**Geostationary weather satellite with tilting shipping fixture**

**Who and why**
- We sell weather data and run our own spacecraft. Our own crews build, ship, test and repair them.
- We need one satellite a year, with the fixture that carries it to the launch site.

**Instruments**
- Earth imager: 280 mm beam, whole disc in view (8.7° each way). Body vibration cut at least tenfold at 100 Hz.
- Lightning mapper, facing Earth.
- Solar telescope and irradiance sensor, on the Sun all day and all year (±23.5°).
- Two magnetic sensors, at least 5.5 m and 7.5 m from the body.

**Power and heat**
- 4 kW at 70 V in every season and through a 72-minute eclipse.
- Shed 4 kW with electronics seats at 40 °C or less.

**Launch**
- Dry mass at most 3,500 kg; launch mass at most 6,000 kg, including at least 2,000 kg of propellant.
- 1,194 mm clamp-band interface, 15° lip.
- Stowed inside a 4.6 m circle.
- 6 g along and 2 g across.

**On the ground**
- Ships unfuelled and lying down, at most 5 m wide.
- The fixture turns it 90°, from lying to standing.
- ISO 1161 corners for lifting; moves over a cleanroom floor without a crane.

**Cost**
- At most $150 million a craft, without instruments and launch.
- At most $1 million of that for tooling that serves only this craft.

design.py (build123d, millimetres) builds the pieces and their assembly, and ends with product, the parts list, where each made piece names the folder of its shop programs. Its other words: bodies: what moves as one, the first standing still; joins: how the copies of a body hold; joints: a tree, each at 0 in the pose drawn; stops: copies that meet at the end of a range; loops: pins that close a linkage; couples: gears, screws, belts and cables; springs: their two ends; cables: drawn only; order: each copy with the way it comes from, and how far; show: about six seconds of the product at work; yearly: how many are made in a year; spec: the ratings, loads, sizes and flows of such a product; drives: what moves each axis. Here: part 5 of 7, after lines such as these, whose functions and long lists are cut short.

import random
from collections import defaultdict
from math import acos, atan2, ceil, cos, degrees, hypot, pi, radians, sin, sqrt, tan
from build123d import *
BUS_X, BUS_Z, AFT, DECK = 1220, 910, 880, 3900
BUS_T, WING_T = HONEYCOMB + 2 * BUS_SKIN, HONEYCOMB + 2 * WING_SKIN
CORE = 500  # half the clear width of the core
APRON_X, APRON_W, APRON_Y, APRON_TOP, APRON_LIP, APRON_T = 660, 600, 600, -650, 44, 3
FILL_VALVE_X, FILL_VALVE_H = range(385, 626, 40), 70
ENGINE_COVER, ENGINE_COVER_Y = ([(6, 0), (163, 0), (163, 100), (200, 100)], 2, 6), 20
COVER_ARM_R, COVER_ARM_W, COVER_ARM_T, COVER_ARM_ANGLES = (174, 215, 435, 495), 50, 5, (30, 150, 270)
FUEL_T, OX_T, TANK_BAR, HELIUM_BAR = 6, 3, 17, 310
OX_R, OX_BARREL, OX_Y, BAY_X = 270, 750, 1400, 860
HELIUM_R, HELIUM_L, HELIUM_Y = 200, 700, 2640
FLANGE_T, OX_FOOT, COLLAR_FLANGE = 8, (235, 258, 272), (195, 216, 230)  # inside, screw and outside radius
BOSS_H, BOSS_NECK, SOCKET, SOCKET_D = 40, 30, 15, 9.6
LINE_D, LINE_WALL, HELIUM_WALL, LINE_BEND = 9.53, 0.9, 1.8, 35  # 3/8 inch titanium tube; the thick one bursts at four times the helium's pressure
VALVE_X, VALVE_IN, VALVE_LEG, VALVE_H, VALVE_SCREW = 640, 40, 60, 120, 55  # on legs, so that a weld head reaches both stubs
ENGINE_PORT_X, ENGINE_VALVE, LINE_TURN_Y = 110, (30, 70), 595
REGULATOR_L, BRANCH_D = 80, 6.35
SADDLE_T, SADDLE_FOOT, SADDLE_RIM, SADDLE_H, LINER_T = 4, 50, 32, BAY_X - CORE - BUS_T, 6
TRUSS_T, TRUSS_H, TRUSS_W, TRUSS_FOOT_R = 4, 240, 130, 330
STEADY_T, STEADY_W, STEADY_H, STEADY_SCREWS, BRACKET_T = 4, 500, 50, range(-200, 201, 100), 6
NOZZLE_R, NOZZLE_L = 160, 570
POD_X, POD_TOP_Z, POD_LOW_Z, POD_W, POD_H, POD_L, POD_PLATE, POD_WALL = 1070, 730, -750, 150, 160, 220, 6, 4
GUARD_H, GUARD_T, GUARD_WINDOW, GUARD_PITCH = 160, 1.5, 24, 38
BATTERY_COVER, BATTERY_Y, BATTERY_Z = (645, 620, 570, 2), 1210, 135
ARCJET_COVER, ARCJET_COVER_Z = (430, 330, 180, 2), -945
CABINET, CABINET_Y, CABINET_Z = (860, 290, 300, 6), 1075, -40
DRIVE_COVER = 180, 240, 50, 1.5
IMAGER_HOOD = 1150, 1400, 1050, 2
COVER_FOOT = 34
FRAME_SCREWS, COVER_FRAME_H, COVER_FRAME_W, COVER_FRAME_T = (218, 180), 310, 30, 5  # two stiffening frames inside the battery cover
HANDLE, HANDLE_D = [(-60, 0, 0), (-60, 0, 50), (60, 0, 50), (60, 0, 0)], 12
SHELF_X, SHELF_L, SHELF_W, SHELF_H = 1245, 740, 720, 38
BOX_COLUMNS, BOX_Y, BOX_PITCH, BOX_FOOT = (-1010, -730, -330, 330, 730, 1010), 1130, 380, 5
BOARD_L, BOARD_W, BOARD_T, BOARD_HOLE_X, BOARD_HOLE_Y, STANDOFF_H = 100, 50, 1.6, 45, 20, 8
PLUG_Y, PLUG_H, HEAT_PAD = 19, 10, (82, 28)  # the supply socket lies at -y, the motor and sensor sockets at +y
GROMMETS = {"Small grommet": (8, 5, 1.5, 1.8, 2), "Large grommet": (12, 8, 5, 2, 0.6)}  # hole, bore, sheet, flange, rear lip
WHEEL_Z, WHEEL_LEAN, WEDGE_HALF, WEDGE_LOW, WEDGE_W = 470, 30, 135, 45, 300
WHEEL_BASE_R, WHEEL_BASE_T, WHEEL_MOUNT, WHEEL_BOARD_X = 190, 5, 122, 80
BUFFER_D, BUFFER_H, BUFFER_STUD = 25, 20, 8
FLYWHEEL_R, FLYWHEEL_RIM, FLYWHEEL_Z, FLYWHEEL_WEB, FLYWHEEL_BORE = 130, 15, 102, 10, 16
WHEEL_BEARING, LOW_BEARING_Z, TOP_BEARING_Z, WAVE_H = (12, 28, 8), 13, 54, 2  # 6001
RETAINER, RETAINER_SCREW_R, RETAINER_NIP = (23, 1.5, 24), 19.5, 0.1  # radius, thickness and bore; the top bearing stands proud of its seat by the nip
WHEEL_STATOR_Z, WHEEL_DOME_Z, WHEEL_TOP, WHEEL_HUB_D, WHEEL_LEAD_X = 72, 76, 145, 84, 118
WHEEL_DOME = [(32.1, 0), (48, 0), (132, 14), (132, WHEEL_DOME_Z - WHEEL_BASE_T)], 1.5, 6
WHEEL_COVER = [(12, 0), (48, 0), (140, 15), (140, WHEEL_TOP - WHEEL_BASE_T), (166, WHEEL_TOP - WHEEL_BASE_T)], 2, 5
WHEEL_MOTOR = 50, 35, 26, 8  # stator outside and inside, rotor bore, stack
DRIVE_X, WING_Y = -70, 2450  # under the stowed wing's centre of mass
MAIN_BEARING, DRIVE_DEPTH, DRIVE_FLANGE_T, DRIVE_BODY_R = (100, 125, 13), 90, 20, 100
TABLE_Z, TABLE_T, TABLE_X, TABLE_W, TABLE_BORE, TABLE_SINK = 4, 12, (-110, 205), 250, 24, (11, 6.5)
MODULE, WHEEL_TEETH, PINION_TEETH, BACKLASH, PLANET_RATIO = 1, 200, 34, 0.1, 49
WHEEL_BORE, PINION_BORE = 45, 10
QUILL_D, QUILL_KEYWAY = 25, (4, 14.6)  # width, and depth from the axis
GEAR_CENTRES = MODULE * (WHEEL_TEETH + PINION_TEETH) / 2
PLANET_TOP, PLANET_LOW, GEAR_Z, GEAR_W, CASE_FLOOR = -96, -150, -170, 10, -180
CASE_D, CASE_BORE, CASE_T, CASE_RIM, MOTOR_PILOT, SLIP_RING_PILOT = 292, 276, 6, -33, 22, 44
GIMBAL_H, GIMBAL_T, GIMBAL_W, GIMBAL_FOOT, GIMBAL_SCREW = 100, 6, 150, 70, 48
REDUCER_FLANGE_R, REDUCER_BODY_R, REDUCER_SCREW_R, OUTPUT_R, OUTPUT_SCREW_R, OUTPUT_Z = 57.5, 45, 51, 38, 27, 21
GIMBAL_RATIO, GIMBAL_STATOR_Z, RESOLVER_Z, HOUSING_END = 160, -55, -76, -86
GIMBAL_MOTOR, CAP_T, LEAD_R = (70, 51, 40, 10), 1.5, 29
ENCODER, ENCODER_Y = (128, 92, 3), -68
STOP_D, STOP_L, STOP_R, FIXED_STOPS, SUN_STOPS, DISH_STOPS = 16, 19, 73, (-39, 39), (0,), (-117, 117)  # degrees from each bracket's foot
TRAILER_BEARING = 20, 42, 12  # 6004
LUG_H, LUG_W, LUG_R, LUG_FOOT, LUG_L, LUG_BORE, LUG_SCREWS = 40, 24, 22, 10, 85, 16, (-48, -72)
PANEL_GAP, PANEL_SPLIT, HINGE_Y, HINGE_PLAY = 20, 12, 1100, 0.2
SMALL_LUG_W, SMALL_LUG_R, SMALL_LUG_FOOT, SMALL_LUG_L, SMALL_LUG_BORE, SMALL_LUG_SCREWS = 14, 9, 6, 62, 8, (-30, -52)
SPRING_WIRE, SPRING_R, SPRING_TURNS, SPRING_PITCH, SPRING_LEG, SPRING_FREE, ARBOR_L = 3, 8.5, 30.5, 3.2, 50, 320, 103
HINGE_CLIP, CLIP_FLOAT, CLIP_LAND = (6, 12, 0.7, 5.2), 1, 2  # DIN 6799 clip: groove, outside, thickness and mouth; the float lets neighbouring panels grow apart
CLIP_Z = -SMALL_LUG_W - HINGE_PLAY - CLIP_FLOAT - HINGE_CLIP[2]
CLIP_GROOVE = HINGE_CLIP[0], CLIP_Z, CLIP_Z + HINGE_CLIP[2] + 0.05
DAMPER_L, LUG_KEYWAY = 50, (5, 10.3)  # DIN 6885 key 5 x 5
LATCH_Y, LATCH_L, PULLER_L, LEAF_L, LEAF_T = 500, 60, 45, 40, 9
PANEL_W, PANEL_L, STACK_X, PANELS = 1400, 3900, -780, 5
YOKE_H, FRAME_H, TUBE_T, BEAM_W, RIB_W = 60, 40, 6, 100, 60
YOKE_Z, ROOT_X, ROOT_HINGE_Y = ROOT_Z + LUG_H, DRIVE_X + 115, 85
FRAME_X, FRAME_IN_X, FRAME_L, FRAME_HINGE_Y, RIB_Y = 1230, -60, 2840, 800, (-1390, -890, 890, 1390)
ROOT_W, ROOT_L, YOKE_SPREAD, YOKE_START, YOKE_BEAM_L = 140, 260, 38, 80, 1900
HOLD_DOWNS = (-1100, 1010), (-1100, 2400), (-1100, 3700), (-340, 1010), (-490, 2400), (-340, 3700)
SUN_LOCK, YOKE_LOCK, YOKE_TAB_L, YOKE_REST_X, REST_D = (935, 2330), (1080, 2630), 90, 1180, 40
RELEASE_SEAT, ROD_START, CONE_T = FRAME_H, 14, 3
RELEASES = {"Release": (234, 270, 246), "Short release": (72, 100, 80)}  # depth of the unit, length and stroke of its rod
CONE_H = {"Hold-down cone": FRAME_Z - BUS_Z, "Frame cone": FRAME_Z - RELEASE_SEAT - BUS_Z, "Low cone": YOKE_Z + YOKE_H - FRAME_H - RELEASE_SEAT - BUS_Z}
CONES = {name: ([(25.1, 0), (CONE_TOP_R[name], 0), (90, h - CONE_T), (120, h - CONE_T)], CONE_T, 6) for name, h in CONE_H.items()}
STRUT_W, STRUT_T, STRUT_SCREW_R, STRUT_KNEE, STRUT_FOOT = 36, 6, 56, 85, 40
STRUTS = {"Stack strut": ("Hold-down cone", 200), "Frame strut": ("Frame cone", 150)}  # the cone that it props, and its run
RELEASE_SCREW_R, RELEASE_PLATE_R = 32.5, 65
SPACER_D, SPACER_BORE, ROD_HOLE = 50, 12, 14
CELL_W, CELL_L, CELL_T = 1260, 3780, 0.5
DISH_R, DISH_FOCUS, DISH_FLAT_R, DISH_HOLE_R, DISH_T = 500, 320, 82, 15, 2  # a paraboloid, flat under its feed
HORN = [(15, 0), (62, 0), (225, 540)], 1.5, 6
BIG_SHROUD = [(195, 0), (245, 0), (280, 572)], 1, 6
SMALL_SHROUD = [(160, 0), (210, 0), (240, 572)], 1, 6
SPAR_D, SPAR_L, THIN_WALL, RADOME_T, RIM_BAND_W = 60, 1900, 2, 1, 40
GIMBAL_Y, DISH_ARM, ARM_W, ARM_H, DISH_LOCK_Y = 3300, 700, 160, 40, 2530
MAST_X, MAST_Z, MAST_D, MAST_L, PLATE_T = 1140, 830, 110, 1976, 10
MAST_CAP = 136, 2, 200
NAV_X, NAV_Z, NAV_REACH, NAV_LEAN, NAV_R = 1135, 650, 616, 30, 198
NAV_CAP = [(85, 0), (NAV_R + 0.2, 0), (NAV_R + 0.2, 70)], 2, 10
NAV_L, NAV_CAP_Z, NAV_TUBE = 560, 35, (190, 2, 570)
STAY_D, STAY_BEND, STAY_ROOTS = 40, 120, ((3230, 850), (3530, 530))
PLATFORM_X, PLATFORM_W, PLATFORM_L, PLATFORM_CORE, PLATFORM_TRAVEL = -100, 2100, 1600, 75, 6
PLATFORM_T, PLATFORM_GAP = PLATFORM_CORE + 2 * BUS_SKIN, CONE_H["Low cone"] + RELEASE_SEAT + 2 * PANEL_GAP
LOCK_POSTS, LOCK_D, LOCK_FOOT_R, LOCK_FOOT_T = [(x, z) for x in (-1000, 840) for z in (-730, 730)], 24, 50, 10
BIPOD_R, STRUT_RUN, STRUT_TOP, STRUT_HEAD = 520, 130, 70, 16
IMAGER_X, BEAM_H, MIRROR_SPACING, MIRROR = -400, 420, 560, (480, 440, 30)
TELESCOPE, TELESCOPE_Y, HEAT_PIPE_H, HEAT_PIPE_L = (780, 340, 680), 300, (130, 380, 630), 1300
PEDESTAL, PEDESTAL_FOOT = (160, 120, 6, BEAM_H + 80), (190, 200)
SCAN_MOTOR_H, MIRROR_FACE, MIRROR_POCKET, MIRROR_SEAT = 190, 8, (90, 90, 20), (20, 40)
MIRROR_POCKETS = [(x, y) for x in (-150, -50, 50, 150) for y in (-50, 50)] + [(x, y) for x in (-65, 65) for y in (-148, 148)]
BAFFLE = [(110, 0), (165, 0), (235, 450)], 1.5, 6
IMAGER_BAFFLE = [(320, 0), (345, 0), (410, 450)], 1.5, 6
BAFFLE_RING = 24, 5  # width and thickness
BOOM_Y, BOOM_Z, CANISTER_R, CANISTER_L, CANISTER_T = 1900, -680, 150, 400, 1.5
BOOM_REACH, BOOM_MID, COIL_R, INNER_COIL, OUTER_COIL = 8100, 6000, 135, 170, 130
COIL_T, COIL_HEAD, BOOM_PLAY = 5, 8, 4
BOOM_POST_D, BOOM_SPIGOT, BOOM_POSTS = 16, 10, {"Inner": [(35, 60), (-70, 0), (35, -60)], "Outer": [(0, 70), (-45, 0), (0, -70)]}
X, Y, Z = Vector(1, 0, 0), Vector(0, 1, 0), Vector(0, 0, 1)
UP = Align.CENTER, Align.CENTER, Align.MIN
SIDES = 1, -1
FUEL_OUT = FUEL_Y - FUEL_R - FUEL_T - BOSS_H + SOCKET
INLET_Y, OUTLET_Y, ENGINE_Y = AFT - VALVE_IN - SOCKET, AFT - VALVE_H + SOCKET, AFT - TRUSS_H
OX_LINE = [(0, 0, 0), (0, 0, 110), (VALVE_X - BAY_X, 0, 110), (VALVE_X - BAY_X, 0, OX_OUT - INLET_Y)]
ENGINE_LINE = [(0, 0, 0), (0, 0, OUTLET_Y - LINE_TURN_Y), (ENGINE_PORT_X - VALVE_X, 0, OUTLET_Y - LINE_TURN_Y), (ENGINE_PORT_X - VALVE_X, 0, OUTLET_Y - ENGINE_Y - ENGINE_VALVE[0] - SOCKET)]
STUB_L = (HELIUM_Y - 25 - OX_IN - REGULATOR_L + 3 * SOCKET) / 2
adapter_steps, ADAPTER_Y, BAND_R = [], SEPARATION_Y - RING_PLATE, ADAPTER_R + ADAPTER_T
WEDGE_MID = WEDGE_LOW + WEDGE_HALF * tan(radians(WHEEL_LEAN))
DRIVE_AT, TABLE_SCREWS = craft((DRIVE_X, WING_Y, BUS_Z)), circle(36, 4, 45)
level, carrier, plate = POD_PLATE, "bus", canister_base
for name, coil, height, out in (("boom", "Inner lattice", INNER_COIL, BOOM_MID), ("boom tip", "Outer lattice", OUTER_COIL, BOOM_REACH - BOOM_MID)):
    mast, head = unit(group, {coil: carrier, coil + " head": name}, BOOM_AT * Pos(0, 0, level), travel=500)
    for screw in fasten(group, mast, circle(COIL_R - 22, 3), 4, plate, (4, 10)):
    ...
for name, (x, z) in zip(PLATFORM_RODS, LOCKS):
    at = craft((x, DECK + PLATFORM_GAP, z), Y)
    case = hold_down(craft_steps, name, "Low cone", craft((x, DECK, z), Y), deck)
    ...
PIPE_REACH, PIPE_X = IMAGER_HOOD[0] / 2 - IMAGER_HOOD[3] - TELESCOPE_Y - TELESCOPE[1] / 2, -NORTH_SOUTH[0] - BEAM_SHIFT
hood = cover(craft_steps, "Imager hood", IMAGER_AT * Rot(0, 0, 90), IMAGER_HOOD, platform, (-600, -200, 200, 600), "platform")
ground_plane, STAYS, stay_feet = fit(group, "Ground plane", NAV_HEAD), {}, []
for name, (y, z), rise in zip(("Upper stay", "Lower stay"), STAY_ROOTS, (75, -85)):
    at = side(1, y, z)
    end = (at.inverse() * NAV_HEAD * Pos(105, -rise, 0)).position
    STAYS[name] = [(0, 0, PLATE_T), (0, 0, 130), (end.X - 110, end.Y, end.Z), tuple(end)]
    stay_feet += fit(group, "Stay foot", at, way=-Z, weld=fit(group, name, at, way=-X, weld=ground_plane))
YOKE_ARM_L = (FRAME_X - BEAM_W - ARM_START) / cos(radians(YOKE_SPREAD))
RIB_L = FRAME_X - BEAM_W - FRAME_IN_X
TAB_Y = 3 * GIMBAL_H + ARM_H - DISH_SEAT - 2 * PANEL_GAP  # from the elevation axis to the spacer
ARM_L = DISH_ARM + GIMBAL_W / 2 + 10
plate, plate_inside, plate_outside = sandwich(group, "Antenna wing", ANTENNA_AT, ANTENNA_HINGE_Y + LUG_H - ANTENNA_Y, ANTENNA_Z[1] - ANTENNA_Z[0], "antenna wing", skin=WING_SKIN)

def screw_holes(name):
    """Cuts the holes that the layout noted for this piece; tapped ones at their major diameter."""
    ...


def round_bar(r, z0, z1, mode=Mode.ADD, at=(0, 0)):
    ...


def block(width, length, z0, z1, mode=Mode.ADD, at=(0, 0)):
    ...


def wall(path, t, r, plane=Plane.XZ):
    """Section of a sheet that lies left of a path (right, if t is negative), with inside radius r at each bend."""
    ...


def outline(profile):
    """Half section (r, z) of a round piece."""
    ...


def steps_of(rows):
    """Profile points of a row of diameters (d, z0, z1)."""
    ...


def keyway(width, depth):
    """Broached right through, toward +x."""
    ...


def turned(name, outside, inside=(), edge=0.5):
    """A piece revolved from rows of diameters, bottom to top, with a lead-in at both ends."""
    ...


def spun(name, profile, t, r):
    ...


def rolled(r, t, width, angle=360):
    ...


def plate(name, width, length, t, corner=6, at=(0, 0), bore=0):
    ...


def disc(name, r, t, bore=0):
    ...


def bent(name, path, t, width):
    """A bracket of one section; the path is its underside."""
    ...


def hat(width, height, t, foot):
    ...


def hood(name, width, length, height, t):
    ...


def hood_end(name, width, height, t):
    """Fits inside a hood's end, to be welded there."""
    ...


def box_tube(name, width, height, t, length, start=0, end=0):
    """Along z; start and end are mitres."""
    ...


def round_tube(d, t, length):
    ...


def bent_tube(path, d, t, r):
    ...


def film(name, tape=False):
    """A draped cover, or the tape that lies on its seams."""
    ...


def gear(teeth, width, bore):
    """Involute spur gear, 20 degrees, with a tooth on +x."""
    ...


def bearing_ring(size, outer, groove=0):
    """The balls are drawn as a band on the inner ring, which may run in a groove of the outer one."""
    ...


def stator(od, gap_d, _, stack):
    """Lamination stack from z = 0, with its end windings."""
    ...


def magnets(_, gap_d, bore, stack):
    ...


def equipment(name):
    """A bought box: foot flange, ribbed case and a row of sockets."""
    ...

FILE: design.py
def make_tank_boss():
    return turned("Tank boss", [(39.6, -OX_T, 0), (60, 0, 4), (BOSS_NECK, 4, BOSS_H)], [(7, -OX_T, BOSS_H - SOCKET), (SOCKET_D, BOSS_H - SOCKET, BOSS_H)], 0.3)


def make_tank_steady():
    with BuildPart() as piece:
        for plane in (Plane.XZ, Plane.YZ):
            extrude(wall([(-CORE, STEADY_H), (-CORE, 0), (CORE, 0), (CORE, STEADY_H)], STEADY_T, 1.5 * STEADY_T, plane), STEADY_W / 2, both=True)
        Hole(COLLAR_FLANGE[0] - 15)
        screw_holes("Tank steady")
    return piece.part


def saddle(name, r):
    with BuildPart() as piece:
        extrude(wall([(0, SADDLE_H + r + SADDLE_RIM), (0, 0), (SADDLE_FOOT, 0)], SADDLE_T, 1.5 * SADDLE_T), r + SADDLE_RIM, both=True)
        with Locations(Plane((0, 0, SADDLE_H), z_dir=X)):
            Hole(r + LINER_T)
        screw_holes(name)
    return piece.part


def make_oxidiser_saddle():
    return saddle("Oxidiser saddle", OX_R + OX_T)


def make_helium_saddle():
    return saddle("Helium saddle", HELIUM_R)


def liner(r):
    return sheet_grommet(2 * (r + LINER_T), 2 * r, SADDLE_T, 4)


def make_oxidiser_liner():
    return liner(OX_R + OX_T)


def make_helium_liner():
    return liner(HELIUM_R)


def make_helium_tank():
    with BuildPart() as tank_:
        Cylinder(HELIUM_R, HELIUM_L, align=UP)
        fillet(tank_.edges().filter_by(GeomType.CIRCLE), HELIUM_R - 30)
        round_bar(15, -25, 0)
        round_bar(SOCKET_D / 2, -25, SOCKET - 25, Mode.SUBTRACT)
    return tank_.part


def make_fuel_line():
    return round_tube(LINE_D, LINE_WALL, FUEL_OUT - INLET_Y)


def make_engine_fuel_line():
    return round_tube(LINE_D, LINE_WALL, OUTLET_Y - ENGINE_Y - ENGINE_VALVE[1] + SOCKET)


def make_helium_line():
    return round_tube(LINE_D, HELIUM_WALL, STUB_L)


def make_oxidiser_line():
    return bent_tube(OX_LINE, LINE_D, LINE_WALL, LINE_BEND)


def make_engine_line():
    return bent_tube(ENGINE_LINE, LINE_D, LINE_WALL, LINE_BEND)


def sockets(start, end):
    round_bar(3.5, start, end, Mode.SUBTRACT)
    round_bar(SOCKET_D / 2, start, start + SOCKET, Mode.SUBTRACT)
    round_bar(SOCKET_D / 2, end - SOCKET, end, Mode.SUBTRACT)


def make_regulator():
    with BuildPart() as piece:
        round_bar(12, 0, REGULATOR_L)
        round_bar(32, 18, REGULATOR_L - 18)
        sockets(0, REGULATOR_L)
    return piece.part


def make_latch_valve():
    with BuildPart() as piece:
        block(48, 2 * VALVE_SCREW + 20, VALVE_LEG, VALVE_LEG + BOX_FOOT)
        for y in (-VALVE_SCREW, VALVE_SCREW):
            round_bar(9, 0, VALVE_LEG, at=(0, y))
        round_bar(24, VALVE_LEG, VALVE_H - 20)
        round_bar(6.5, VALVE_IN, VALVE_H)  # weld stubs
        sockets(VALVE_IN, VALVE_H)
        screw_holes("Latch valve")
    return piece.part


def make_fill_valve():
    with BuildPart() as piece:
        with BuildSketch():
            RegularPolygon(11, 6, major_radius=False)
        extrude(amount=16)
        round_bar(8, 0, FILL_VALVE_H - 8)
        round_bar(10, FILL_VALVE_H - 8, FILL_VALVE_H)  # sealing cap
        screw_holes("Fill valve")
    return piece.part


def make_valve_apron():
    height = APRON_TOP + BUS_Z - APRON_T
    return bent("Valve apron", [(AFT - APRON_Y + 45, 0), (0, 0), (0, height), (APRON_LIP, height)], APRON_T, APRON_W)


def make_engine_truss():
    top, half = TRUSS_H - TRUSS_T, [(110, TRUSS_H - TRUSS_T), (TRUSS_FOOT_R - 35, 0), (TRUSS_FOOT_R + 25, 0)]
    path = [(-x, z) for x, z in half[::-1]] + half
    with BuildPart() as piece:
        for plane in (Plane.XZ, Plane.YZ):
            extrude(wall(path, TRUSS_T, 1.5 * TRUSS_T, plane), TRUSS_W / 2, both=True)
        round_bar(26, top, TRUSS_H, Mode.SUBTRACT)
        screw_holes("Engine truss")
    return piece.part


def make_main_engine():
    with BuildPart() as piece:
        with BuildSketch(Plane.XZ):
            with BuildLine():
                Polyline((18, 170), (36, 130), (36, 15), (62, 15), (62, 0), (25, 0), (25, -30), (0, -30), (0, NOZZLE_L), (NOZZLE_R, NOZZLE_L), (NOZZLE_R, NOZZLE_L - 30))
                ThreePointArc((NOZZLE_R, NOZZLE_L - 30), (108, 350), (18, 170))  # the bell, under its throat cover
            make_face()
        revolve(axis=Axis.Z)
        screw_holes("Main engine")
    return piece.part


def make_engine_cover():
    return spun("Engine cover", *ENGINE_COVER)


def make_cover_arm():
    low, high = ENGINE_COVER[0][-1][1], ADAPTER_Y - ENGINE_COVER_Y - COVER_ARM_T
    return bent("Cover arm", list(zip(COVER_ARM_R, (low, low, high, high))), COVER_ARM_T, COVER_ARM_W)


def make_engine_valve():
    low, high = ENGINE_VALVE
    with BuildPart() as piece:
        block(2 * ENGINE_PORT_X + 40, 50, -high, -low)
        for x in (-ENGINE_PORT_X, ENGINE_PORT_X):
            round_bar(SOCKET_D / 2, -low - SOCKET, -low, Mode.SUBTRACT, (x, 0))
        round_bar(SOCKET_D / 2, -high, SOCKET - high, Mode.SUBTRACT)
    return piece.part


def make_thruster():
    with BuildPart() as piece:
        block(44, 80, 0, BOX_FOOT)
        revolve(outline([(0, 0), (18, 0), (18, 50), (8, 55), (8, 70), (14, 75), (14, 95), (5, 102), (24, 140), (22, 140), (0, 104)]), Axis.Z)
        screw_holes("Thruster")
    return piece.part


def make_jet():
    with BuildPart() as piece:
        block(104, 40, 0, BOX_FOOT)
        revolve(outline([(0, 0), (19, 0), (19, 40), (36, 48), (36, 122), (33, 125), (0, 125)]), Axis.Z)  # under its white cap
        screw_holes("Jet")
    return piece.part


def make_arcjet():
    with BuildPart() as piece:
        block(130, 70, 0, BOX_FOOT)
        block(70, 70, 0, 110)
        with Locations(Plane((0, -35, 70), z_dir=-Y)):
            Cylinder(20, 140, align=UP)
            Cone(12, 28, 200, align=UP)
        screw_holes("Arcjet")
    return piece.part


def make_line_filter():
    with BuildPart() as piece:
        block(24, 170, 0, 4)
        with Locations(Plane((0, 0, 22), z_dir=Y)):
            Cylinder(20, 130)
        screw_holes("Line filter")
    return piece.part


def make_pod_foot():
    return plate("Pod foot", POD_W + 16, POD_H + 76, POD_PLATE, bore=110)


def make_pod_tube():
    return box_tube("Pod tube", POD_W, POD_H, POD_WALL, POD_L)


def make_pod_head():
    return plate("Pod head", POD_W + 10, POD_H + 10, POD_PLATE)


def make_thruster_guard():
    t, edge = GUARD_T, 2.5 * GUARD_T + 1.5
    with BuildPart() as piece:
        for plane, span, width in ((Plane.XZ, POD_W, POD_H), (Plane.YZ, POD_H, POD_W)):
            extrude(wall(hat(span, GUARD_H, t, 0)[1:-1], t, 1.5 * t, plane), width / 2 - edge, both=True)
        for plane in (Plane.XZ, Plane.YZ):
            with BuildSketch(plane):
                with Locations((0, GUARD_H / 2 - 4)):
                    with GridLocations(GUARD_PITCH + 4, GUARD_PITCH - 2, 3, 4):
                        RectangleRounded(GUARD_WINDOW, GUARD_WINDOW, 3)
            extrude(amount=POD_H, both=True, mode=Mode.SUBTRACT)
        with BuildSketch():
            with GridLocations(GUARD_PITCH + 4, GUARD_PITCH - 3, 3, 4):
                RectangleRounded(GUARD_WINDOW, GUARD_WINDOW, 3)
        extrude(amount=GUARD_H, mode=Mode.SUBTRACT)
    return piece.part


# ======================================================================== Boxes, covers and blankets
def make_power_unit():
    return equipment("Power unit")


def make_computer():
    return equipment("Computer")


def make_interface_unit():
    return equipment("Interface unit")


def make_amplifier():
    return equipment("Amplifier")


def make_receiver():
    return equipment("Receiver")


def make_instrument_electronics():
    return equipment("Instrument electronics")


def make_battery():
    return equipment("Battery")


def make_inertial_unit():
    return equipment("Inertial unit")


def make_particle_sensor():
    return equipment("Particle sensor")


def make_arcjet_conditioner():
    return equipment("Arcjet conditioner")


def make_drive_tray():
    return plate("Drive tray", DRIVE_COVER[0] + 2 * COVER_FOOT, DRIVE_COVER[1] + 20, WHEEL_BASE_T)


def make_driver_board():
    return plate("Driver board", BOARD_L, BOARD_W, BOARD_T, 2)


def make_heat_pad():
    return plate("Heat pad", *HEAT_PAD, STANDOFF_H - WHEEL_BASE_T, 1)


def sheet_grommet(d, bore, t, flange, lip=2):
    with BuildPart() as piece:
        revolve(outline(steps_of([(d + 2 * lip, -t - flange, -t), (d, -t, 0), (d + 4, 0, flange)]) + [(bore / 2, flange), (bore / 2, -t - flange)]), Axis.Z)
    return piece.part


def make_small_grommet():
    return sheet_grommet(*GROMMETS["Small grommet"])


def make_large_grommet():
    return sheet_grommet(*GROMMETS["Large grommet"])


def make_standoff():
    return round_tube(4.2, 0.6, STANDOFF_H)


def make_battery_cover():
    return hood("Battery cover", *BATTERY_COVER)


def make_battery_cover_end():
    return hood_end("Battery cover end", BATTERY_COVER[0], *BATTERY_COVER[2:])


def make_cover_frame():
    width, length = (2 * v for v in FRAME_SCREWS)
    with BuildPart() as piece:
        with BuildSketch():
            RectangleRounded(width + COVER_FRAME_W, length + COVER_FRAME_W, 10)
            RectangleRounded(width - COVER_FRAME_W, length - COVER_FRAME_W, 10, mode=Mode.SUBTRACT)
        extrude(amount=COVER_FRAME_T)
        screw_holes("Cover frame")
    return piece.part


def make_arcjet_cover():
    return hood("Arcjet cover", *ARCJET_COVER)


def make_arcjet_cover_end():
    return hood_end("Arcjet cover end", ARCJET_COVER[0], *ARCJET_COVER[2:])


def make_cabinet():
    return hood("Cabinet", *CABINET)


def make_cabinet_end():
    return hood_end("Cabinet end", CABINET[0], *CABINET[2:])


def make_drive_cover():
    return hood("Drive cover", *DRIVE_COVER)


def make_drive_cover_end():
    return hood_end("Drive cover end", DRIVE_COVER[0], *DRIVE_COVER[2:])


def make_imager_hood():
    return hood("Imager hood", *IMAGER_HOOD)


def make_imager_hood_end():
    return hood_end("Imager hood end", IMAGER_HOOD[0], *IMAGER_HOOD[2:])


def make_handle():
    return bent_tube(HANDLE, HANDLE_D, 0, 2 * HANDLE_D)


def make_sensor_shelf():
    return bent("Sensor shelf", hat(SHELF_W, SHELF_H + BRACKET_T, BRACKET_T, 48), BRACKET_T, SHELF_L)


def make_sun_bag():
    return film("Sun bag")


def make_front_skirt():
    return film("Front skirt")


def make_side_skirt():
    return film("Side skirt")


def make_aft_bag():
    return film("Aft bag")


def make_side_bag():
    return film("Side bag")


def make_dish_shroud():
    return film("Dish shroud")


def make_shroud_tape():
    return film("Dish shroud", True)


def make_horn_sleeve():
    return film("Horn sleeve")


def make_sleeve_tape():
    return film("Horn sleeve", True)


def make_stack_wrap():
    return film("Stack wrap")


def make_corner_wrap():
    return film("Corner wrap")


def make_side_blanket():
    return film("Side blanket")


def make_apron_blanket():
    return film("Apron blanket")


# ======================================================================== Reaction wheel
def make_wheel_bracket():
    high, foot = 2 * WEDGE_MID - WEDGE_LOW, WEDGE_HALF + 48
    return bent("Wheel bracket", [(-foot, 0), (-WEDGE_HALF, 0), (-WEDGE_HALF, WEDGE_LOW), (WEDGE_HALF, high), (WEDGE_HALF, 0), (foot, 0)], BRACKET_T, WEDGE_W)


def make_wheel_buffer():
    return turned("Wheel buffer", [(6, -BUFFER_STUD, 0), (BUFFER_D, 0, BUFFER_H)])


def make_wheel_base():
    return disc("Wheel base", WHEEL_BASE_R, WHEEL_BASE_T)


def make_wheel_hub():
    _, od, width = WHEEL_BEARING
    top, spring, seat = WHEEL_STATOR_Z + 14, LOW_BEARING_Z + width + WAVE_H, TOP_BEARING_Z + width - RETAINER_NIP
    return turned("Wheel hub", [(WHEEL_HUB_D, WHEEL_BASE_T, WHEEL_DOME_Z), (64, WHEEL_DOME_Z, top)],
                  [(od + 0.02, WHEEL_BASE_T, spring), (24, spring, TOP_BEARING_Z), (od, TOP_BEARING_Z, seat), (47, seat, WHEEL_STATOR_Z), (WHEEL_MOTOR[0] + 0.05, WHEEL_STATOR_Z, top)])


def make_wheel_shaft():
    bore, _, width = WHEEL_BEARING
    top, magnet = TOP_BEARING_Z + width, WHEEL_STATOR_Z + WHEEL_MOTOR[3] + 2
    return turned("Wheel shaft", [(bore, LOW_BEARING_Z + 0.3, top), (16, top, WHEEL_STATOR_Z - 2), (WHEEL_MOTOR[2] - 0.04, WHEEL_STATOR_Z - 2, magnet), (32, magnet, FLYWHEEL_Z),
                                  (FLYWHEEL_BORE - 0.03, FLYWHEEL_Z, FLYWHEEL_Z + FLYWHEEL_WEB)])


def make_wheel_spacer():
    length = TOP_BEARING_Z - LOW_BEARING_Z - WHEEL_BEARING[2]
    return turned("Wheel spacer", [(16, 0, length)], [(WHEEL_BEARING[0] + 0.1, 0, length)], 0.3)


def make_bearing_retainer():
    return disc("Bearing retainer", *RETAINER)


def make_wave_spring():
    return round_tube(WHEEL_BEARING[1] - 0.6, 2, WAVE_H)


def make_flywheel():
    recess = 2 * (FLYWHEEL_R - FLYWHEEL_RIM)
    return turned("Flywheel", [(2 * FLYWHEEL_R, -14, 22)], [(recess, -14, 0), (FLYWHEEL_BORE, 0, FLYWHEEL_WEB), (recess, FLYWHEEL_WEB, 22)], 1)


def make_wheel_dome():
    return spun("Wheel dome", *WHEEL_DOME)


def make_wheel_cover():
    return spun("Wheel cover", *WHEEL_COVER)


def make_wheel_cap():
    return turned("Wheel cap", [(16, 0, 3)], edge=0.3)


def make_vent_plug():
    return turned("Vent plug", [(23.9, -12, 0), (30, 0, 3), (10, 3, 9)])


def make_wheel_stator():
    return stator(*WHEEL_MOTOR)


def make_wheel_magnets():
    return magnets(*WHEEL_MOTOR)


def make_wheel_bearing_outer():
    return bearing_ring(WHEEL_BEARING, True, 3)


def make_wheel_bearing_inner():
    return bearing_ring(WHEEL_BEARING, False, 3)


def make_main_bearing_outer():
    return bearing_ring(MAIN_BEARING, True)


def make_main_bearing_inner():
    return bearing_ring(MAIN_BEARING, False)


def make_trailer_bearing_outer():
    return bearing_ring(TRAILER_BEARING, True)


def make_trailer_bearing_inner():
    return bearing_ring(TRAILER_BEARING, False)


# ======================================================================== Wing drive
def make_drive_housing():
    od, width, body, flange = MAIN_BEARING[1], MAIN_BEARING[2], 2 * DRIVE_BODY_R, -BUS_T - DRIVE_FLANGE_T
    return turned("Drive housing", [(body + 10, -DRIVE_DEPTH - 5, flange), (CASE_BORE - 0.05, flange, CASE_RIM), (CASE_D, CASE_RIM, -BUS_T), (body, -BUS_T, 0)],
                  [(body + 0.05, -DRIVE_DEPTH - 5, -DRIVE_DEPTH), (od, -DRIVE_DEPTH, width - DRIVE_DEPTH), (od - 7, width - DRIVE_DEPTH, -width), (od, -width, 0)])


def drive_shaft_blank():
    top = TABLE_Z - 1  # short of the table, which clamps the inner rings and their spacer
    return turned("Drive shaft", [(MAIN_BEARING[0] + 7, PLANET_TOP, -DRIVE_DEPTH), (MAIN_BEARING[0], -DRIVE_DEPTH, top)], [(QUILL_D + 0.1, PLANET_TOP, top)])


def make_drive_shaft():
    with BuildPart() as piece:
        add(drive_shaft_blank())
        keyway(*QUILL_KEYWAY)
    return piece.part


def make_preload_ring():
    return turned("Preload ring", [(MAIN_BEARING[0] + 7, 0, TABLE_Z)], [(MAIN_BEARING[0] + 0.1, 0, TABLE_Z)], 0.3)


def make_bearing_spacer():
    bore, _, width = MAIN_BEARING
    return turned("Bearing spacer", [(bore + 7, width - DRIVE_DEPTH, -width)], [(bore + 0.1, width - DRIVE_DEPTH, -width)], 0.3)


def make_wing_table():
    with BuildPart() as piece:
        with BuildSketch():
            with Locations((sum(TABLE_X) / 2, 0)):
                RectangleRounded(TABLE_X[1] - TABLE_X[0], TABLE_W, 45)
        extrude(amount=TABLE_T)
        Hole(TABLE_BORE / 2)
        with Locations(*[(x, y, TABLE_T) for x, y in TABLE_SCREWS]):
            Hole(TABLE_SINK[0] / 2, TABLE_SINK[1])
        screw_holes("Wing table")
    return piece.part


def make_planetary_housing():
    with BuildPart() as piece:
        revolve(outline([(23, PLANET_LOW), (DRIVE_BODY_R, PLANET_LOW), (DRIVE_BODY_R, -DRIVE_DEPTH), (58, -DRIVE_DEPTH), (58, PLANET_TOP - 1), (55.3, PLANET_TOP - 1), (55.3, -130.3), (23, -130.3)]), Axis.Z)
        screw_holes("Planetary housing")
    return piece.part


def make_planetary_output():
    return turned("Planetary output", [(110, -130, PLANET_TOP)], [(32, -130, PLANET_TOP)])


def make_planetary_input():
    return turned("Planetary input", [(WHEEL_BORE + 0.05, GEAR_Z - 2, -130.3)], [(32, GEAR_Z - 2, -130.3)])


def make_drive_wheel():
    return gear(WHEEL_TEETH, GEAR_W, WHEEL_BORE)


def make_drive_pinion():
    return gear(PINION_TEETH, GEAR_W + 2, PINION_BORE)


def gear_case_blank():
    low = CASE_FLOOR - CASE_T
    return turned("Gear case", [(CASE_D, low, CASE_RIM)], [(SLIP_RING_PILOT, low, CASE_FLOOR), (CASE_BORE, CASE_FLOOR, CASE_RIM)])


def make_gear_case():
    with BuildPart() as piece:
        add(gear_case_blank())
        for s in SIDES:  # reamed; with the bore they set the gears' centres
            round_bar(MOTOR_PILOT / 2, CASE_FLOOR - CASE_T, CASE_FLOOR, Mode.SUBTRACT, (s * GEAR_CENTRES, 0))
    return piece.part


def make_drive_motor():
    with BuildPart() as piece:
        block(40, 86, 0, 6)
        round_bar(30, 0, 70)
        round_bar(24, 70, 95)  # resolver
        round_bar(MOTOR_PILOT / 2 - 0.015, -4, 0)
        round_bar(5.1, -4, 60.2, Mode.SUBTRACT)
        screw_holes("Drive motor")
    return piece.part


def make_drive_motor_shaft():
    return turned("Drive motor shaft", [(PINION_BORE + 0.03, -27, 60)])


def make_slip_ring():
    with BuildPart() as piece:
        round_bar(60, 0, 5)
        round_bar(42, 0, 110)
        round_bar(SLIP_RING_PILOT / 2 - 0.025, -4, 0)
        round_bar(30.2, 4.8, 105.2, Mode.SUBTRACT)
        round_bar(12.7, -4, 5, Mode.SUBTRACT)
        screw_holes("Slip ring")
    return piece.part


def make_slip_ring_rotor():
    width, depth = QUILL_KEYWAY
    with BuildPart() as piece:
        add(turned("Slip ring rotor", [(QUILL_D, -143, 5), (60, 5, 105)], [(20, -143, 105)]))
        block(3, width - 0.05, -138, -108, at=(depth - 1.8, 0))  # key
    return piece.part


# ======================================================================== Gimbal actuator
def gimbal_bracket(name, bore):
    with BuildPart() as piece:
        extrude(wall([(GIMBAL_W / 2 - 10, 0), (-GIMBAL_H, 0), (-GIMBAL_H, GIMBAL_FOOT)], -GIMBAL_T, 1.5 * GIMBAL_T, Plane.YZ), GIMBAL_W / 2, both=True)
        fillet(piece.edges().filter_by(Axis.Z).group_by(Axis.Y)[-1], 35)
        round_bar(bore / 2, 0, GIMBAL_T, Mode.SUBTRACT)
        screw_holes(name)
    return piece.part


def make_motor_bracket():
    return gimbal_bracket("Motor bracket", 2 * REDUCER_BODY_R + 0.4)


def make_output_bracket():
    return gimbal_bracket("Output bracket", 20)


def make_gimbal_stop():
    return turned("Gimbal stop", [(STOP_D, 0, STOP_L)])


def make_reducer_housing():
    with BuildPart() as piece:
        round_bar(REDUCER_BODY_R, -27.5, OUTPUT_Z - 1)
        round_bar(REDUCER_FLANGE_R, 0, 9)
        round_bar(OUTPUT_R + 0.3, 2, OUTPUT_Z, Mode.SUBTRACT)
        Hole(7.2)
        screw_holes("Reducer housing")
    return piece.part


def make_reducer_output():
    return turned("Reducer output", [(2 * OUTPUT_R, 2.3, OUTPUT_Z)])


def make_reducer_input():
    with BuildPart() as piece:
        round_bar(7, -66, 2)
        block(2, 14, -66, -30, Mode.SUBTRACT, (7.5, 0))  # flat for the set screw
    return piece.part


def make_rotor_sleeve():
    shoulder = GIMBAL_STATOR_Z + GIMBAL_MOTOR[3] + 2
    return turned("Rotor sleeve", [(GIMBAL_MOTOR[2] - 0.04, RESOLVER_Z, shoulder), (44, shoulder, -31)], [(14.03, RESOLVER_Z, -31)])


def make_motor_housing():
    shoulder, flange = GIMBAL_STATOR_Z + GIMBAL_MOTOR[3], -GIMBAL_T - 12
    return turned("Motor housing", [(96, HOUSING_END, flange), (2 * REDUCER_FLANGE_R, flange, -GIMBAL_T)],
                  [(GIMBAL_MOTOR[0] + 0.05, HOUSING_END, shoulder), (GIMBAL_MOTOR[0] - 3, shoulder, -29), (2 * REDUCER_BODY_R + 0.05, -29, -GIMBAL_T)])


def make_motor_cap():
    return disc("Motor cap", 48, CAP_T)


def make_gimbal_stator():
    return stator(*GIMBAL_MOTOR)


def make_gimbal_magnets():
    return magnets(*GIMBAL_MOTOR)


def make_resolver_stator():
    with BuildPart() as piece:
        round_bar(GIMBAL_MOTOR[0] / 2, 0, 12)
        Hole(GIMBAL_MOTOR[0] / 2 - 11)
    return piece.part


def make_resolver_rotor():
    return round_tube(GIMBAL_MOTOR[2] + 7, 3.5, 12)


def make_encoder_ring():
    od, bore, t = ENCODER
    return disc("Encoder ring", od / 2, t, bore)


def make_encoder_head():
    with BuildPart() as piece:
        block(42, 14, 0, 3)
        block(22, 18, 0, OUTPUT_Z - ENCODER[2] - 0.5, at=(0, 1))
        screw_holes("Encoder head")
    return piece.part


def make_lock_tab():
    with BuildPart() as piece:
        extrude(wall([(-45, 0), (TAB_Y, 0), (TAB_Y, 95)], GIMBAL_T, 1.5 * GIMBAL_T, Plane.YZ), 40, both=True)
        screw_holes("Lock tab")
    return piece.part


def make_trailer_housing():
    return turned("Trailer housing", [(2 * REDUCER_BODY_R, -8, 0), (2 * REDUCER_FLANGE_R, 0, 9)], [(36, -8, -3), (TRAILER_BEARING[1], -3, 9)])


def make_trailer_pin():
    return turned("Trailer pin", [(TRAILER_BEARING[0], -3, 9), (26, 9, 11), (2 * OUTPUT_R, 11, OUTPUT_Z)])


# ======================================================================== Hinges and hold-downs
def make_hinge_lug():
    with BuildPart() as piece:
        with BuildSketch() as side_:
            Polygon((-LUG_L, -LUG_H), (-2, -LUG_H), (-2, 0), (-LUG_R - 8, 0), (-LUG_R - 8, LUG_FOOT - LUG_H), (-LUG_L, LUG_FOOT - LUG_H), align=None)
            Circle(LUG_R)
            for corner, r in (((-LUG_R - 8, LUG_FOOT - LUG_H), 7), ((-2, -LUG_R), 7), ((-LUG_R - 8, 0), 1), ((-LUG_R, 0), 6.5)):
                fillet(side_.vertices().sort_by_distance((*corner, 0))[0], r)
        extrude(amount=LUG_W)
        Hole(LUG_BORE / 2)
        keyway(*LUG_KEYWAY)
        screw_holes("Hinge lug")
    return piece.part


def make_panel_lug():
    face, r = -PANEL_GAP / 2, SMALL_LUG_R
    finger = face - 14
    with BuildPart() as piece:
        with BuildSketch() as side_:
            Polygon((-SMALL_LUG_L, face), (-7, face), (-7, finger), (PANEL_SPLIT, finger), (PANEL_SPLIT, face - 4), (r, face), (r, 0), (0, 0), (0, face + SMALL_LUG_FOOT), (-SMALL_LUG_L, face + SMALL_LUG_FOOT), align=None)
            Circle(r)
            for corner in ((-7, face), (-r, face + SMALL_LUG_FOOT), (r, face)):
                fillet(side_.vertices().sort_by_distance((*corner, 0))[0], 3.5)
        extrude(amount=SMALL_LUG_W)
        Hole(SMALL_LUG_BORE / 2)
        screw_holes("Panel lug")
    return piece.part


def make_hinge_pin():
    head, journal = SMALL_LUG_W + ARBOR_L, SMALL_LUG_BORE - 0.05
    return turned("Hinge pin", [(journal, CLIP_Z - CLIP_LAND, CLIP_Z), CLIP_GROOVE, (journal, CLIP_GROOVE[2], 0), (SMALL_LUG_BORE + 0.03, 1, SMALL_LUG_W), (12, SMALL_LUG_W, head), (18, head, head + 3)])


def make_hinge_spring():
    with BuildPart() as piece:
        coil = Edge.make_helix(SPRING_PITCH, SPRING_TURNS * SPRING_PITCH, SPRING_R).rotate(Axis.Z, -90)
        legs = [(Edge.make_spline([end, end - X * SPRING_R], [way, -X]), Edge.make_line(end - X * SPRING_R, end - X * SPRING_LEG)) for end, way in ((coil @ 0, -(coil % 0)), (coil @ 1, coil % 1))]
        path = Wire([*legs[0][::-1], coil, *legs[1]])
        with BuildSketch(Plane(path @ 0, z_dir=path % 0)):
            Circle(SPRING_WIRE / 2)
        sweep(path=path)
    return piece.part


def make_hinge_motor():
    with BuildPart() as piece:
        round_bar(LUG_R, 0, DAMPER_L)
        round_bar(LUG_BORE / 2 + 0.05, 0, DAMPER_L - 7.9, Mode.SUBTRACT)
        screw_holes("Hinge motor")
    return piece.part

def make_hinge_motor_shaft():
    with BuildPart() as piece:
        round_bar(LUG_BORE / 2 - 0.02, -2 * LUG_W - HINGE_PLAY, DAMPER_L - 8)
        block(5, LUG_KEYWAY[0] - 0.04, 1 - 2 * LUG_W, -LUG_W - 2, at=(LUG_KEYWAY[1] - 2.8, 0))  # key
    return piece.part


def make_latch_hinge():
    with BuildPart() as piece:
        round_bar(SMALL_LUG_R, 0, LATCH_L)
        block(SMALL_LUG_L, SMALL_LUG_FOOT, 0, LATCH_L, at=(-SMALL_LUG_L / 2, (SMALL_LUG_FOOT - PANEL_GAP) / 2))
        round_bar(SMALL_LUG_R - 1, LATCH_L, LATCH_L + PULLER_L)  # pin puller
        round_bar(3.55, 0, LATCH_L - 9.8, Mode.SUBTRACT)
        screw_holes("Latch hinge")
    return piece.part


def make_latch_hinge_leaf():
    with BuildPart() as piece:
        round_bar(SMALL_LUG_R, -LEAF_L, -HINGE_PLAY)
        round_bar(3.5, -LEAF_L, LATCH_L - 10)
        block(SMALL_LUG_L, LEAF_T, -LEAF_L, -HINGE_PLAY, at=(-SMALL_LUG_L / 2, (PANEL_GAP - LEAF_T) / 2))
        screw_holes("Latch hinge leaf")
    return piece.part


def make_release_plate():
    return disc("Release plate", RELEASE_PLATE_R, PANEL_GAP, 51)


def make_hold_down_cone():
    return spun("Hold-down cone", *CONES["Hold-down cone"])


def make_frame_cone():
    return spun("Frame cone", *CONES["Frame cone"])


def make_low_cone():
    return spun("Low cone", *CONES["Low cone"])


def cone_strut(name):
    cone, run = STRUTS[name]
    return bent(name, [(STRUT_SCREW_R - 10, CONE_H[cone]), (STRUT_KNEE, CONE_H[cone]), (STRUT_KNEE + run, 0), (STRUT_KNEE + run + STRUT_FOOT, 0)], STRUT_T, STRUT_W)


def make_stack_strut():
    return cone_strut("Stack strut")


def make_frame_strut():
    return cone_strut("Frame strut")


def release_unit(size):
    depth, _, stroke = RELEASES[size]
    with BuildPart() as piece:
        round_bar(25, -depth, 0)
        round_bar(40, 0, RELEASE_SEAT)
        round_bar(5.05, ROD_START - stroke, RELEASE_SEAT, Mode.SUBTRACT)
        screw_holes(size + " unit")
    return piece.part


def release_rod(size):
    return turned(size + " rod", [(10, ROD_START, ROD_START + RELEASES[size][1])], edge=1)


def make_release_unit():
    return release_unit("Release")


def make_release_rod():
    return release_rod("Release")


def make_short_release_unit():
    return release_unit("Short release")


def make_short_release_rod():
    return release_rod("Short release")


def make_separation_nut():
    with BuildPart() as piece:
        revolve(outline([(5.1, 0), (24, 0), (24, 12), (14, 22), (14, 36), (8, 42), (5.1, 42)]), Axis.Z)
    return piece.part


def make_preload_fitting():
    with BuildPart() as piece:
        revolve(outline([(0, 0), (24, 0), (24, 5), (11, 9), (11, 52), (3, 78), (0, 78)]), Axis.Z)
        with Locations((0, 0, 34)):
            Sphere(22)
        round_bar(5.1, 0, 42, Mode.SUBTRACT)
    return piece.part


def make_stack_spacer():
    return turned("Stack spacer", [(SPACER_D, 0, PANEL_GAP)], [(SPACER_BORE, 0, PANEL_GAP)])


def make_lock_spacer():
    return turned("Lock spacer", [(SPACER_D, 0, FRAME_H - WING_T)], [(SPACER_BORE, 0, FRAME_H - WING_T)])


def make_yoke_rest():
    return turned("Yoke rest", [(REST_D + 32, 0, BOX_FOOT), (REST_D, BOX_FOOT, YOKE_Z - BUS_Z)], [(REST_D - 8, 0, YOKE_Z - BUS_Z)])


# ======================================================================== Wing
def make_yoke_root():
    return box_tube("Yoke root", ROOT_W, YOKE_H, TUBE_T, ROOT_L)


def make_yoke_arm():
    return box_tube("Yoke arm", YOKE_H, YOKE_H, TUBE_T, YOKE_ARM_L, YOKE_SPREAD, YOKE_SPREAD)


def make_yoke_beam():
    return box_tube("Yoke beam", BEAM_W, YOKE_H, TUBE_T, YOKE_BEAM_L)


def make_yoke_tab():
    return box_tube("Yoke tab", RIB_W, FRAME_H, TUBE_T, YOKE_TAB_L)


def make_hinge_beam():
    return box_tube("Hinge beam", BEAM_W, FRAME_H, TUBE_T, FRAME_L)


def make_panel_beam():
    return box_tube("Panel beam", BEAM_W, FRAME_H, TUBE_T, FRAME_L)


def make_frame_rib():
    return box_tube("Frame rib", RIB_W, FRAME_H, TUBE_T, RIB_L)


def make_solar_cells():
    with BuildPart() as piece:
        with BuildSketch():
            Rectangle(CELL_W, CELL_L)
            with Locations(*[(x - STACK_X, y - WING_Y) for x, y in HOLD_DOWNS]):
                Rectangle(90, 90, mode=Mode.SUBTRACT)
        extrude(amount=CELL_T)
        with Locations((0, 0, 0), (0, 0, CELL_T)):  # the lanes between the strings
            with GridLocations(CELL_W / 3, 1, 2, 1):
                Box(14, CELL_L, CELL_T / 2, mode=Mode.SUBTRACT)
            with GridLocations(1, CELL_L / 7, 1, 6):
                Box(CELL_W, 8, CELL_T / 2, mode=Mode.SUBTRACT)
    return piece.part


def sun_sensor(name, pair):
    with BuildPart() as piece:
        block(100, 50, 0, 4, at=(10, 0))
        block(36, 50, -34 * pair, 30, at=(-22, 0))
        block(60, 76, 30, 48, at=(-24, 0))  # red cover
        if pair:
            block(44, 60, -52, -34, at=(-26, 0))
        screw_holes(name)
    return piece.part


def make_sun_sensor():
    return sun_sensor("Sun sensor", False)


def make_sun_sensor_pair():
    return sun_sensor("Sun sensor pair", True)


def make_ultraviolet_telescope():
    with BuildPart() as piece:
        block(460, 610, 0, BOX_FOOT)
        block(400, 550, 0, 140)
        round_bar(140, 140, 330, at=(20, -90))
        round_bar(120, 310, 330, Mode.SUBTRACT, (20, -90))
        round_bar(40, 140, 300, at=(40, 170))  # guide telescope
        screw_holes("Ultraviolet telescope")
    return piece.part


def make_irradiance_sensor():
    with BuildPart() as piece:
        block(440, 470, 0, BOX_FOOT)
        block(380, 410, 0, 250)
        with Locations((0, 0, 250)):
            with GridLocations(110, 160, 3, 2):
                Hole(22, 20)
        screw_holes("Irradiance sensor")
    return piece.part


# ======================================================================== Antennas
def dish_arc(depth):
    """End, corner and end of the parabola, moved back by depth."""
    ends = [Vector(r, (r * r - DISH_FLAT_R ** 2) / (4 * DISH_FOCUS)) + Vector(r, -2 * DISH_FOCUS).normalized() * depth for r in (DISH_FLAT_R, DISH_R)]
    low, high = DISH_FLAT_R / (2 * DISH_FOCUS), DISH_R / (2 * DISH_FOCUS)
    run = (high * (ends[1].X - ends[0].X) - ends[1].Y + ends[0].Y) / (high - low)
    return ends[0], ends[0] + Vector(run, run * low), ends[1]


def make_dish():
    front, back = dish_arc(0), dish_arc(DISH_T)
    with BuildPart() as piece:
        with BuildSketch(Plane.XZ):
            with BuildLine():
                Bezier(*front)
                Line(front[-1], back[-1])
                Bezier(*back)
                Polyline(back[0], (DISH_FLAT_R, -DISH_T), (DISH_HOLE_R, -DISH_T), (DISH_HOLE_R, 0), front[0])
            make_face()
        revolve(axis=Axis.Z)
        screw_holes("Dish")
    return piece.part


def make_dish_feed():
    with BuildPart() as piece:
        revolve(outline([(0, 0), (80, 0), (80, 20), (22, 40), (22, 230), (40, 270), (8, 272), (8, 300), (85, 320), (85, 324), (0, 324)]), Axis.Z)
        screw_holes("Dish feed")
    return piece.part


def make_dish_arm():
    return box_tube("Dish arm", ARM_W, ARM_H, TUBE_T, ARM_L)


def make_horn():
    return spun("Horn", *HORN)


def make_horn_launcher():
    with BuildPart() as piece:
        revolve(outline([(0, 0), (54, 0), (54, 22), (30, 22), (30, 50), (86, 90), (82, 90), (24, 50), (24, 20), (0, 20)]), Axis.Z)
        round_bar(1.5, 20, 40, at=(12, 0))  # probe
        screw_holes("Horn launcher")
    return piece.part


def make_big_shroud():
    return spun("Big shroud", *BIG_SHROUD)


def make_small_shroud():
    return spun("Small shroud", *SMALL_SHROUD)


def make_big_radome():
    return disc("Big radome", BIG_SHROUD[0][-1][0] + 4, RADOME_T)


def make_small_radome():
    return disc("Small radome", SMALL_SHROUD[0][-1][0] + 4, RADOME_T)


def rim_band(shroud):
    """Inside radius, wall and width."""
    return shroud[0][-1][0] + shroud[1], THIN_WALL, RIM_BAND_W


def make_big_rim_band():
    return rolled(*rim_band(BIG_SHROUD))


def make_small_rim_band():
    return rolled(*rim_band(SMALL_SHROUD))


def make_spar():
    return box_tube("Spar", SPAR_D, SPAR_D, THIN_WALL, SPAR_L)


def make_mast_foot():
    return plate("Mast foot", 210, 136, PLATE_T, 10, (-27, 0), 40)


def make_mast():
    return round_tube(MAST_D, THIN_WALL, MAST_L)


def make_command_antenna():
    return turned("Command antenna", [(MAST_D - 4.2, -40, 0), (140, 0, 90), (131.8, 90, 270)], edge=3)


def make_mast_cap():
    return round_tube(*MAST_CAP)


def make_mast_cap_lid():
    return disc("Mast cap lid", MAST_CAP[0] / 2 + 4, THIN_WALL)


def make_outrigger_foot():
    return plate("Outrigger foot", 210, 220, PLATE_T, 10, (-25, 0), 40)


def make_outrigger():
    length, lean = NAV_REACH / cos(radians(NAV_LEAN)), tan(radians(NAV_LEAN))
    with BuildPart() as piece:
        round_bar(STAY_D / 2, -STAY_D, length + STAY_D)
        Hole(STAY_D / 2 - THIN_WALL)
        split(bisect_by=Plane((0, 0, 0), z_dir=(-lean, 0, 1)))
        split(bisect_by=Plane((0, 0, length), z_dir=(lean, 0, -1)))
    return piece.part


def make_ground_plane():
    return disc("Ground plane", NAV_R, PLATE_T, 30)


def make_navigation_antenna():
    with BuildPart() as piece:
        revolve(outline([(0, 0), (135, 0), (135, BOX_FOOT), (80, BOX_FOOT), (60, NAV_L), (0, NAV_L)]), Axis.Z)
        screw_holes("Navigation antenna")
    return piece.part


def make_antenna_cap():
    return spun("Antenna cap", *NAV_CAP)


def make_antenna_cap_tube():
    return round_tube(*NAV_TUBE)


def make_antenna_cap_lid():
    return disc("Antenna cap lid", NAV_TUBE[0] / 2 + 4, THIN_WALL)


def make_stay_foot():
    return disc("Stay foot", 50, PLATE_T, 10)


def make_upper_stay():
    return bent_tube(STAYS["Upper stay"], STAY_D, THIN_WALL, STAY_BEND)


def make_lower_stay():
    return bent_tube(STAYS["Lower stay"], STAY_D, THIN_WALL, STAY_BEND)


# ======================================================================== Boom
def make_canister_base():
    return disc("Canister base", CANISTER_R + 35, POD_PLATE)


def make_canister():
    return rolled(CANISTER_R, CANISTER_T, CANISTER_L)


def lattice(name, height):
    """Coiled, on its foot ring."""
    with BuildPart() as piece:
        round_bar(COIL_R, 0, height - COIL_HEAD)
        round_bar(COIL_R - COIL_T, 4, height, Mode.SUBTRACT)
        Hole(COIL_R - 30)
        screw_holes(name)
    return piece.part


def lattice_head(name, height):
    low = height - COIL_HEAD
    return turned(name, [(2 * (COIL_R - COIL_T) - 0.4, low - 12, low), (2 * COIL_R, low, height)], [(2 * COIL_R - 30, low - 12, low), (2 * COIL_R - 100, low, height)])


def make_inner_lattice():
    return lattice("Inner lattice", INNER_COIL)


def make_inner_lattice_head():
    return lattice_head("Inner lattice head", INNER_COIL)


def make_outer_lattice():
    return lattice("Outer lattice", OUTER_COIL)


def make_outer_lattice_head():
    return lattice_head("Outer lattice head", OUTER_COIL)


def make_boom_plate():
    return disc("Boom plate", CANISTER_R - BOOM_PLAY, POD_PLATE, 16)


def boom_post(height):
    with BuildPart() as piece:
        round_bar(BOOM_POST_D / 2, 0, height)
        round_bar(BOOM_SPIGOT / 2, height, height + POD_PLATE - 0.5)
        chamfer(piece.edges().group_by(Axis.Z)[-1], 2)
    return piece.part


def make_inner_boom_post():
    return boom_post(INNER_COIL)


def make_outer_boom_post():
    return boom_post(OUTER_COIL)


def make_lanyard_damper():
    with BuildPart() as piece:
        block(110, 50, 0, 4)
        round_bar(32, 0, 60)
        screw_holes("Lanyard damper")
    return piece.part


def make_magnetometer():
    with BuildPart() as piece:
        block(60, 116, 0, 4)
        block(60, 80, 0, 60)
        screw_holes("Magnetometer")
    return piece.part


# ======================================================================== Earth platform
def make_lock_plate():
    return disc("Lock plate", RELEASE_PLATE_R, PANEL_GAP)


def make_lock_post():
    return turned("Lock post", [(2 * LOCK_FOOT_R, 0, LOCK_FOOT_T), (LOCK_D + 16, LOCK_FOOT_T, PLATFORM_GAP - 20), (LOCK_D, PLATFORM_GAP - 20, PLATFORM_GAP + PLATFORM_T + PLATFORM_TRAVEL)])


def make_lock_washer():
    return disc("Lock washer", LOCK_D + PLATFORM_TRAVEL, POD_PLATE)


def make_isolator():
    way = Vector(STRUT_RUN, 0, PLATFORM_GAP - STRUT_HEAD - 12)
    with BuildPart() as piece:
        block(70, 80, 0, POD_PLATE, at=(-10, 0))
        with Locations(Plane(way / 2, z_dir=way)):
            Cylinder(4, way.length - 8)  # flexures
            Cylinder(28, way.length - 80)  # spring and bellows
        round_bar(9, way.Z - 8, PLATFORM_GAP - STRUT_HEAD, at=(STRUT_RUN, 0))
        round_bar(5.05, way.Z, PLATFORM_GAP, Mode.SUBTRACT, (STRUT_RUN, 0))
        screw_holes("Isolator")
    return piece.part


def make_isolator_head():
    with BuildPart() as piece:
        round_bar(35, PLATFORM_GAP - STRUT_HEAD, PLATFORM_GAP, at=(STRUT_RUN, 0))
        round_bar(5, PLATFORM_GAP - STRUT_HEAD - 11, PLATFORM_GAP, at=(STRUT_RUN, 0))
        screw_holes("Isolator head")
    return piece.part


def make_telescope():
    width, depth, height = TELESCOPE
    with BuildPart() as piece:
        block(width + 100, depth + 70, 0, 8)
        block(width, depth, 0, height)
        with Locations(Plane((0, -depth / 2, BEAM_H), z_dir=-Y)):
            Cylinder(160, 60, align=UP)
        with Locations(Plane((0, -depth / 2 - 60, BEAM_H), z_dir=-Y)):
            Hole(140, 50)
        screw_holes("Telescope")
    return piece.part


def make_heat_pipe():
    with BuildPart() as piece:
        block(600, 70, 0, 8)  # evaporator
        for x in (-260, 260):
            round_bar(7, 0, PIPE_REACH, at=(x, 0))
        block(HEAT_PIPE_L, 30, PIPE_REACH - 14, PIPE_REACH, at=(PIPE_X, 0))  # condenser
        screw_holes("Heat pipe")
    return piece.part


def make_pedestal_foot():
    return plate("Pedestal foot", *PEDESTAL_FOOT, PLATE_T, 10, bore=80)


def make_scan_pedestal():
    return box_tube("Scan pedestal", *PEDESTAL)


def make_scan_motor():
    with BuildPart() as piece:
        round_bar(84, 0, POD_PLATE)
        round_bar(60, 0, 140)
        round_bar(42, 0, SCAN_MOTOR_H)
        round_bar(MIRROR_SEAT[0] / 2 + 0.1, 19.9, SCAN_MOTOR_H, Mode.SUBTRACT)
        screw_holes("Scan motor")
    return piece.part


def make_scan_motor_shaft():
    return turned("Scan motor shaft", [(MIRROR_SEAT[0] + 0.04, 20, BEAM_H - MIRROR[1] / 2 + 36)])


def make_scan_mirror():
    length, width, t = MIRROR
    with BuildPart() as piece:
        with BuildSketch():
            SlotOverall(length, width)
        extrude(amount=t)
        with BuildSketch():  # pockets in the back
            with Locations(*MIRROR_POCKETS):
                RectangleRounded(*MIRROR_POCKET)
        extrude(amount=t - MIRROR_FACE, mode=Mode.SUBTRACT)
        with Locations(Plane((0, -width / 2, t / 2), z_dir=-Y)):
            Hole(MIRROR_SEAT[0] / 2, MIRROR_SEAT[1])
    return piece.part


def make_baffle():
    return spun("Baffle", *BAFFLE)


def make_imager_baffle():
    return spun("Imager baffle", *IMAGER_BAFFLE)


def make_baffle_ring():
    bore_r = IMAGER_BAFFLE[0][0][0]
    return disc("Baffle ring", bore_r + BAFFLE_RING[0], BAFFLE_RING[1], 2 * bore_r)
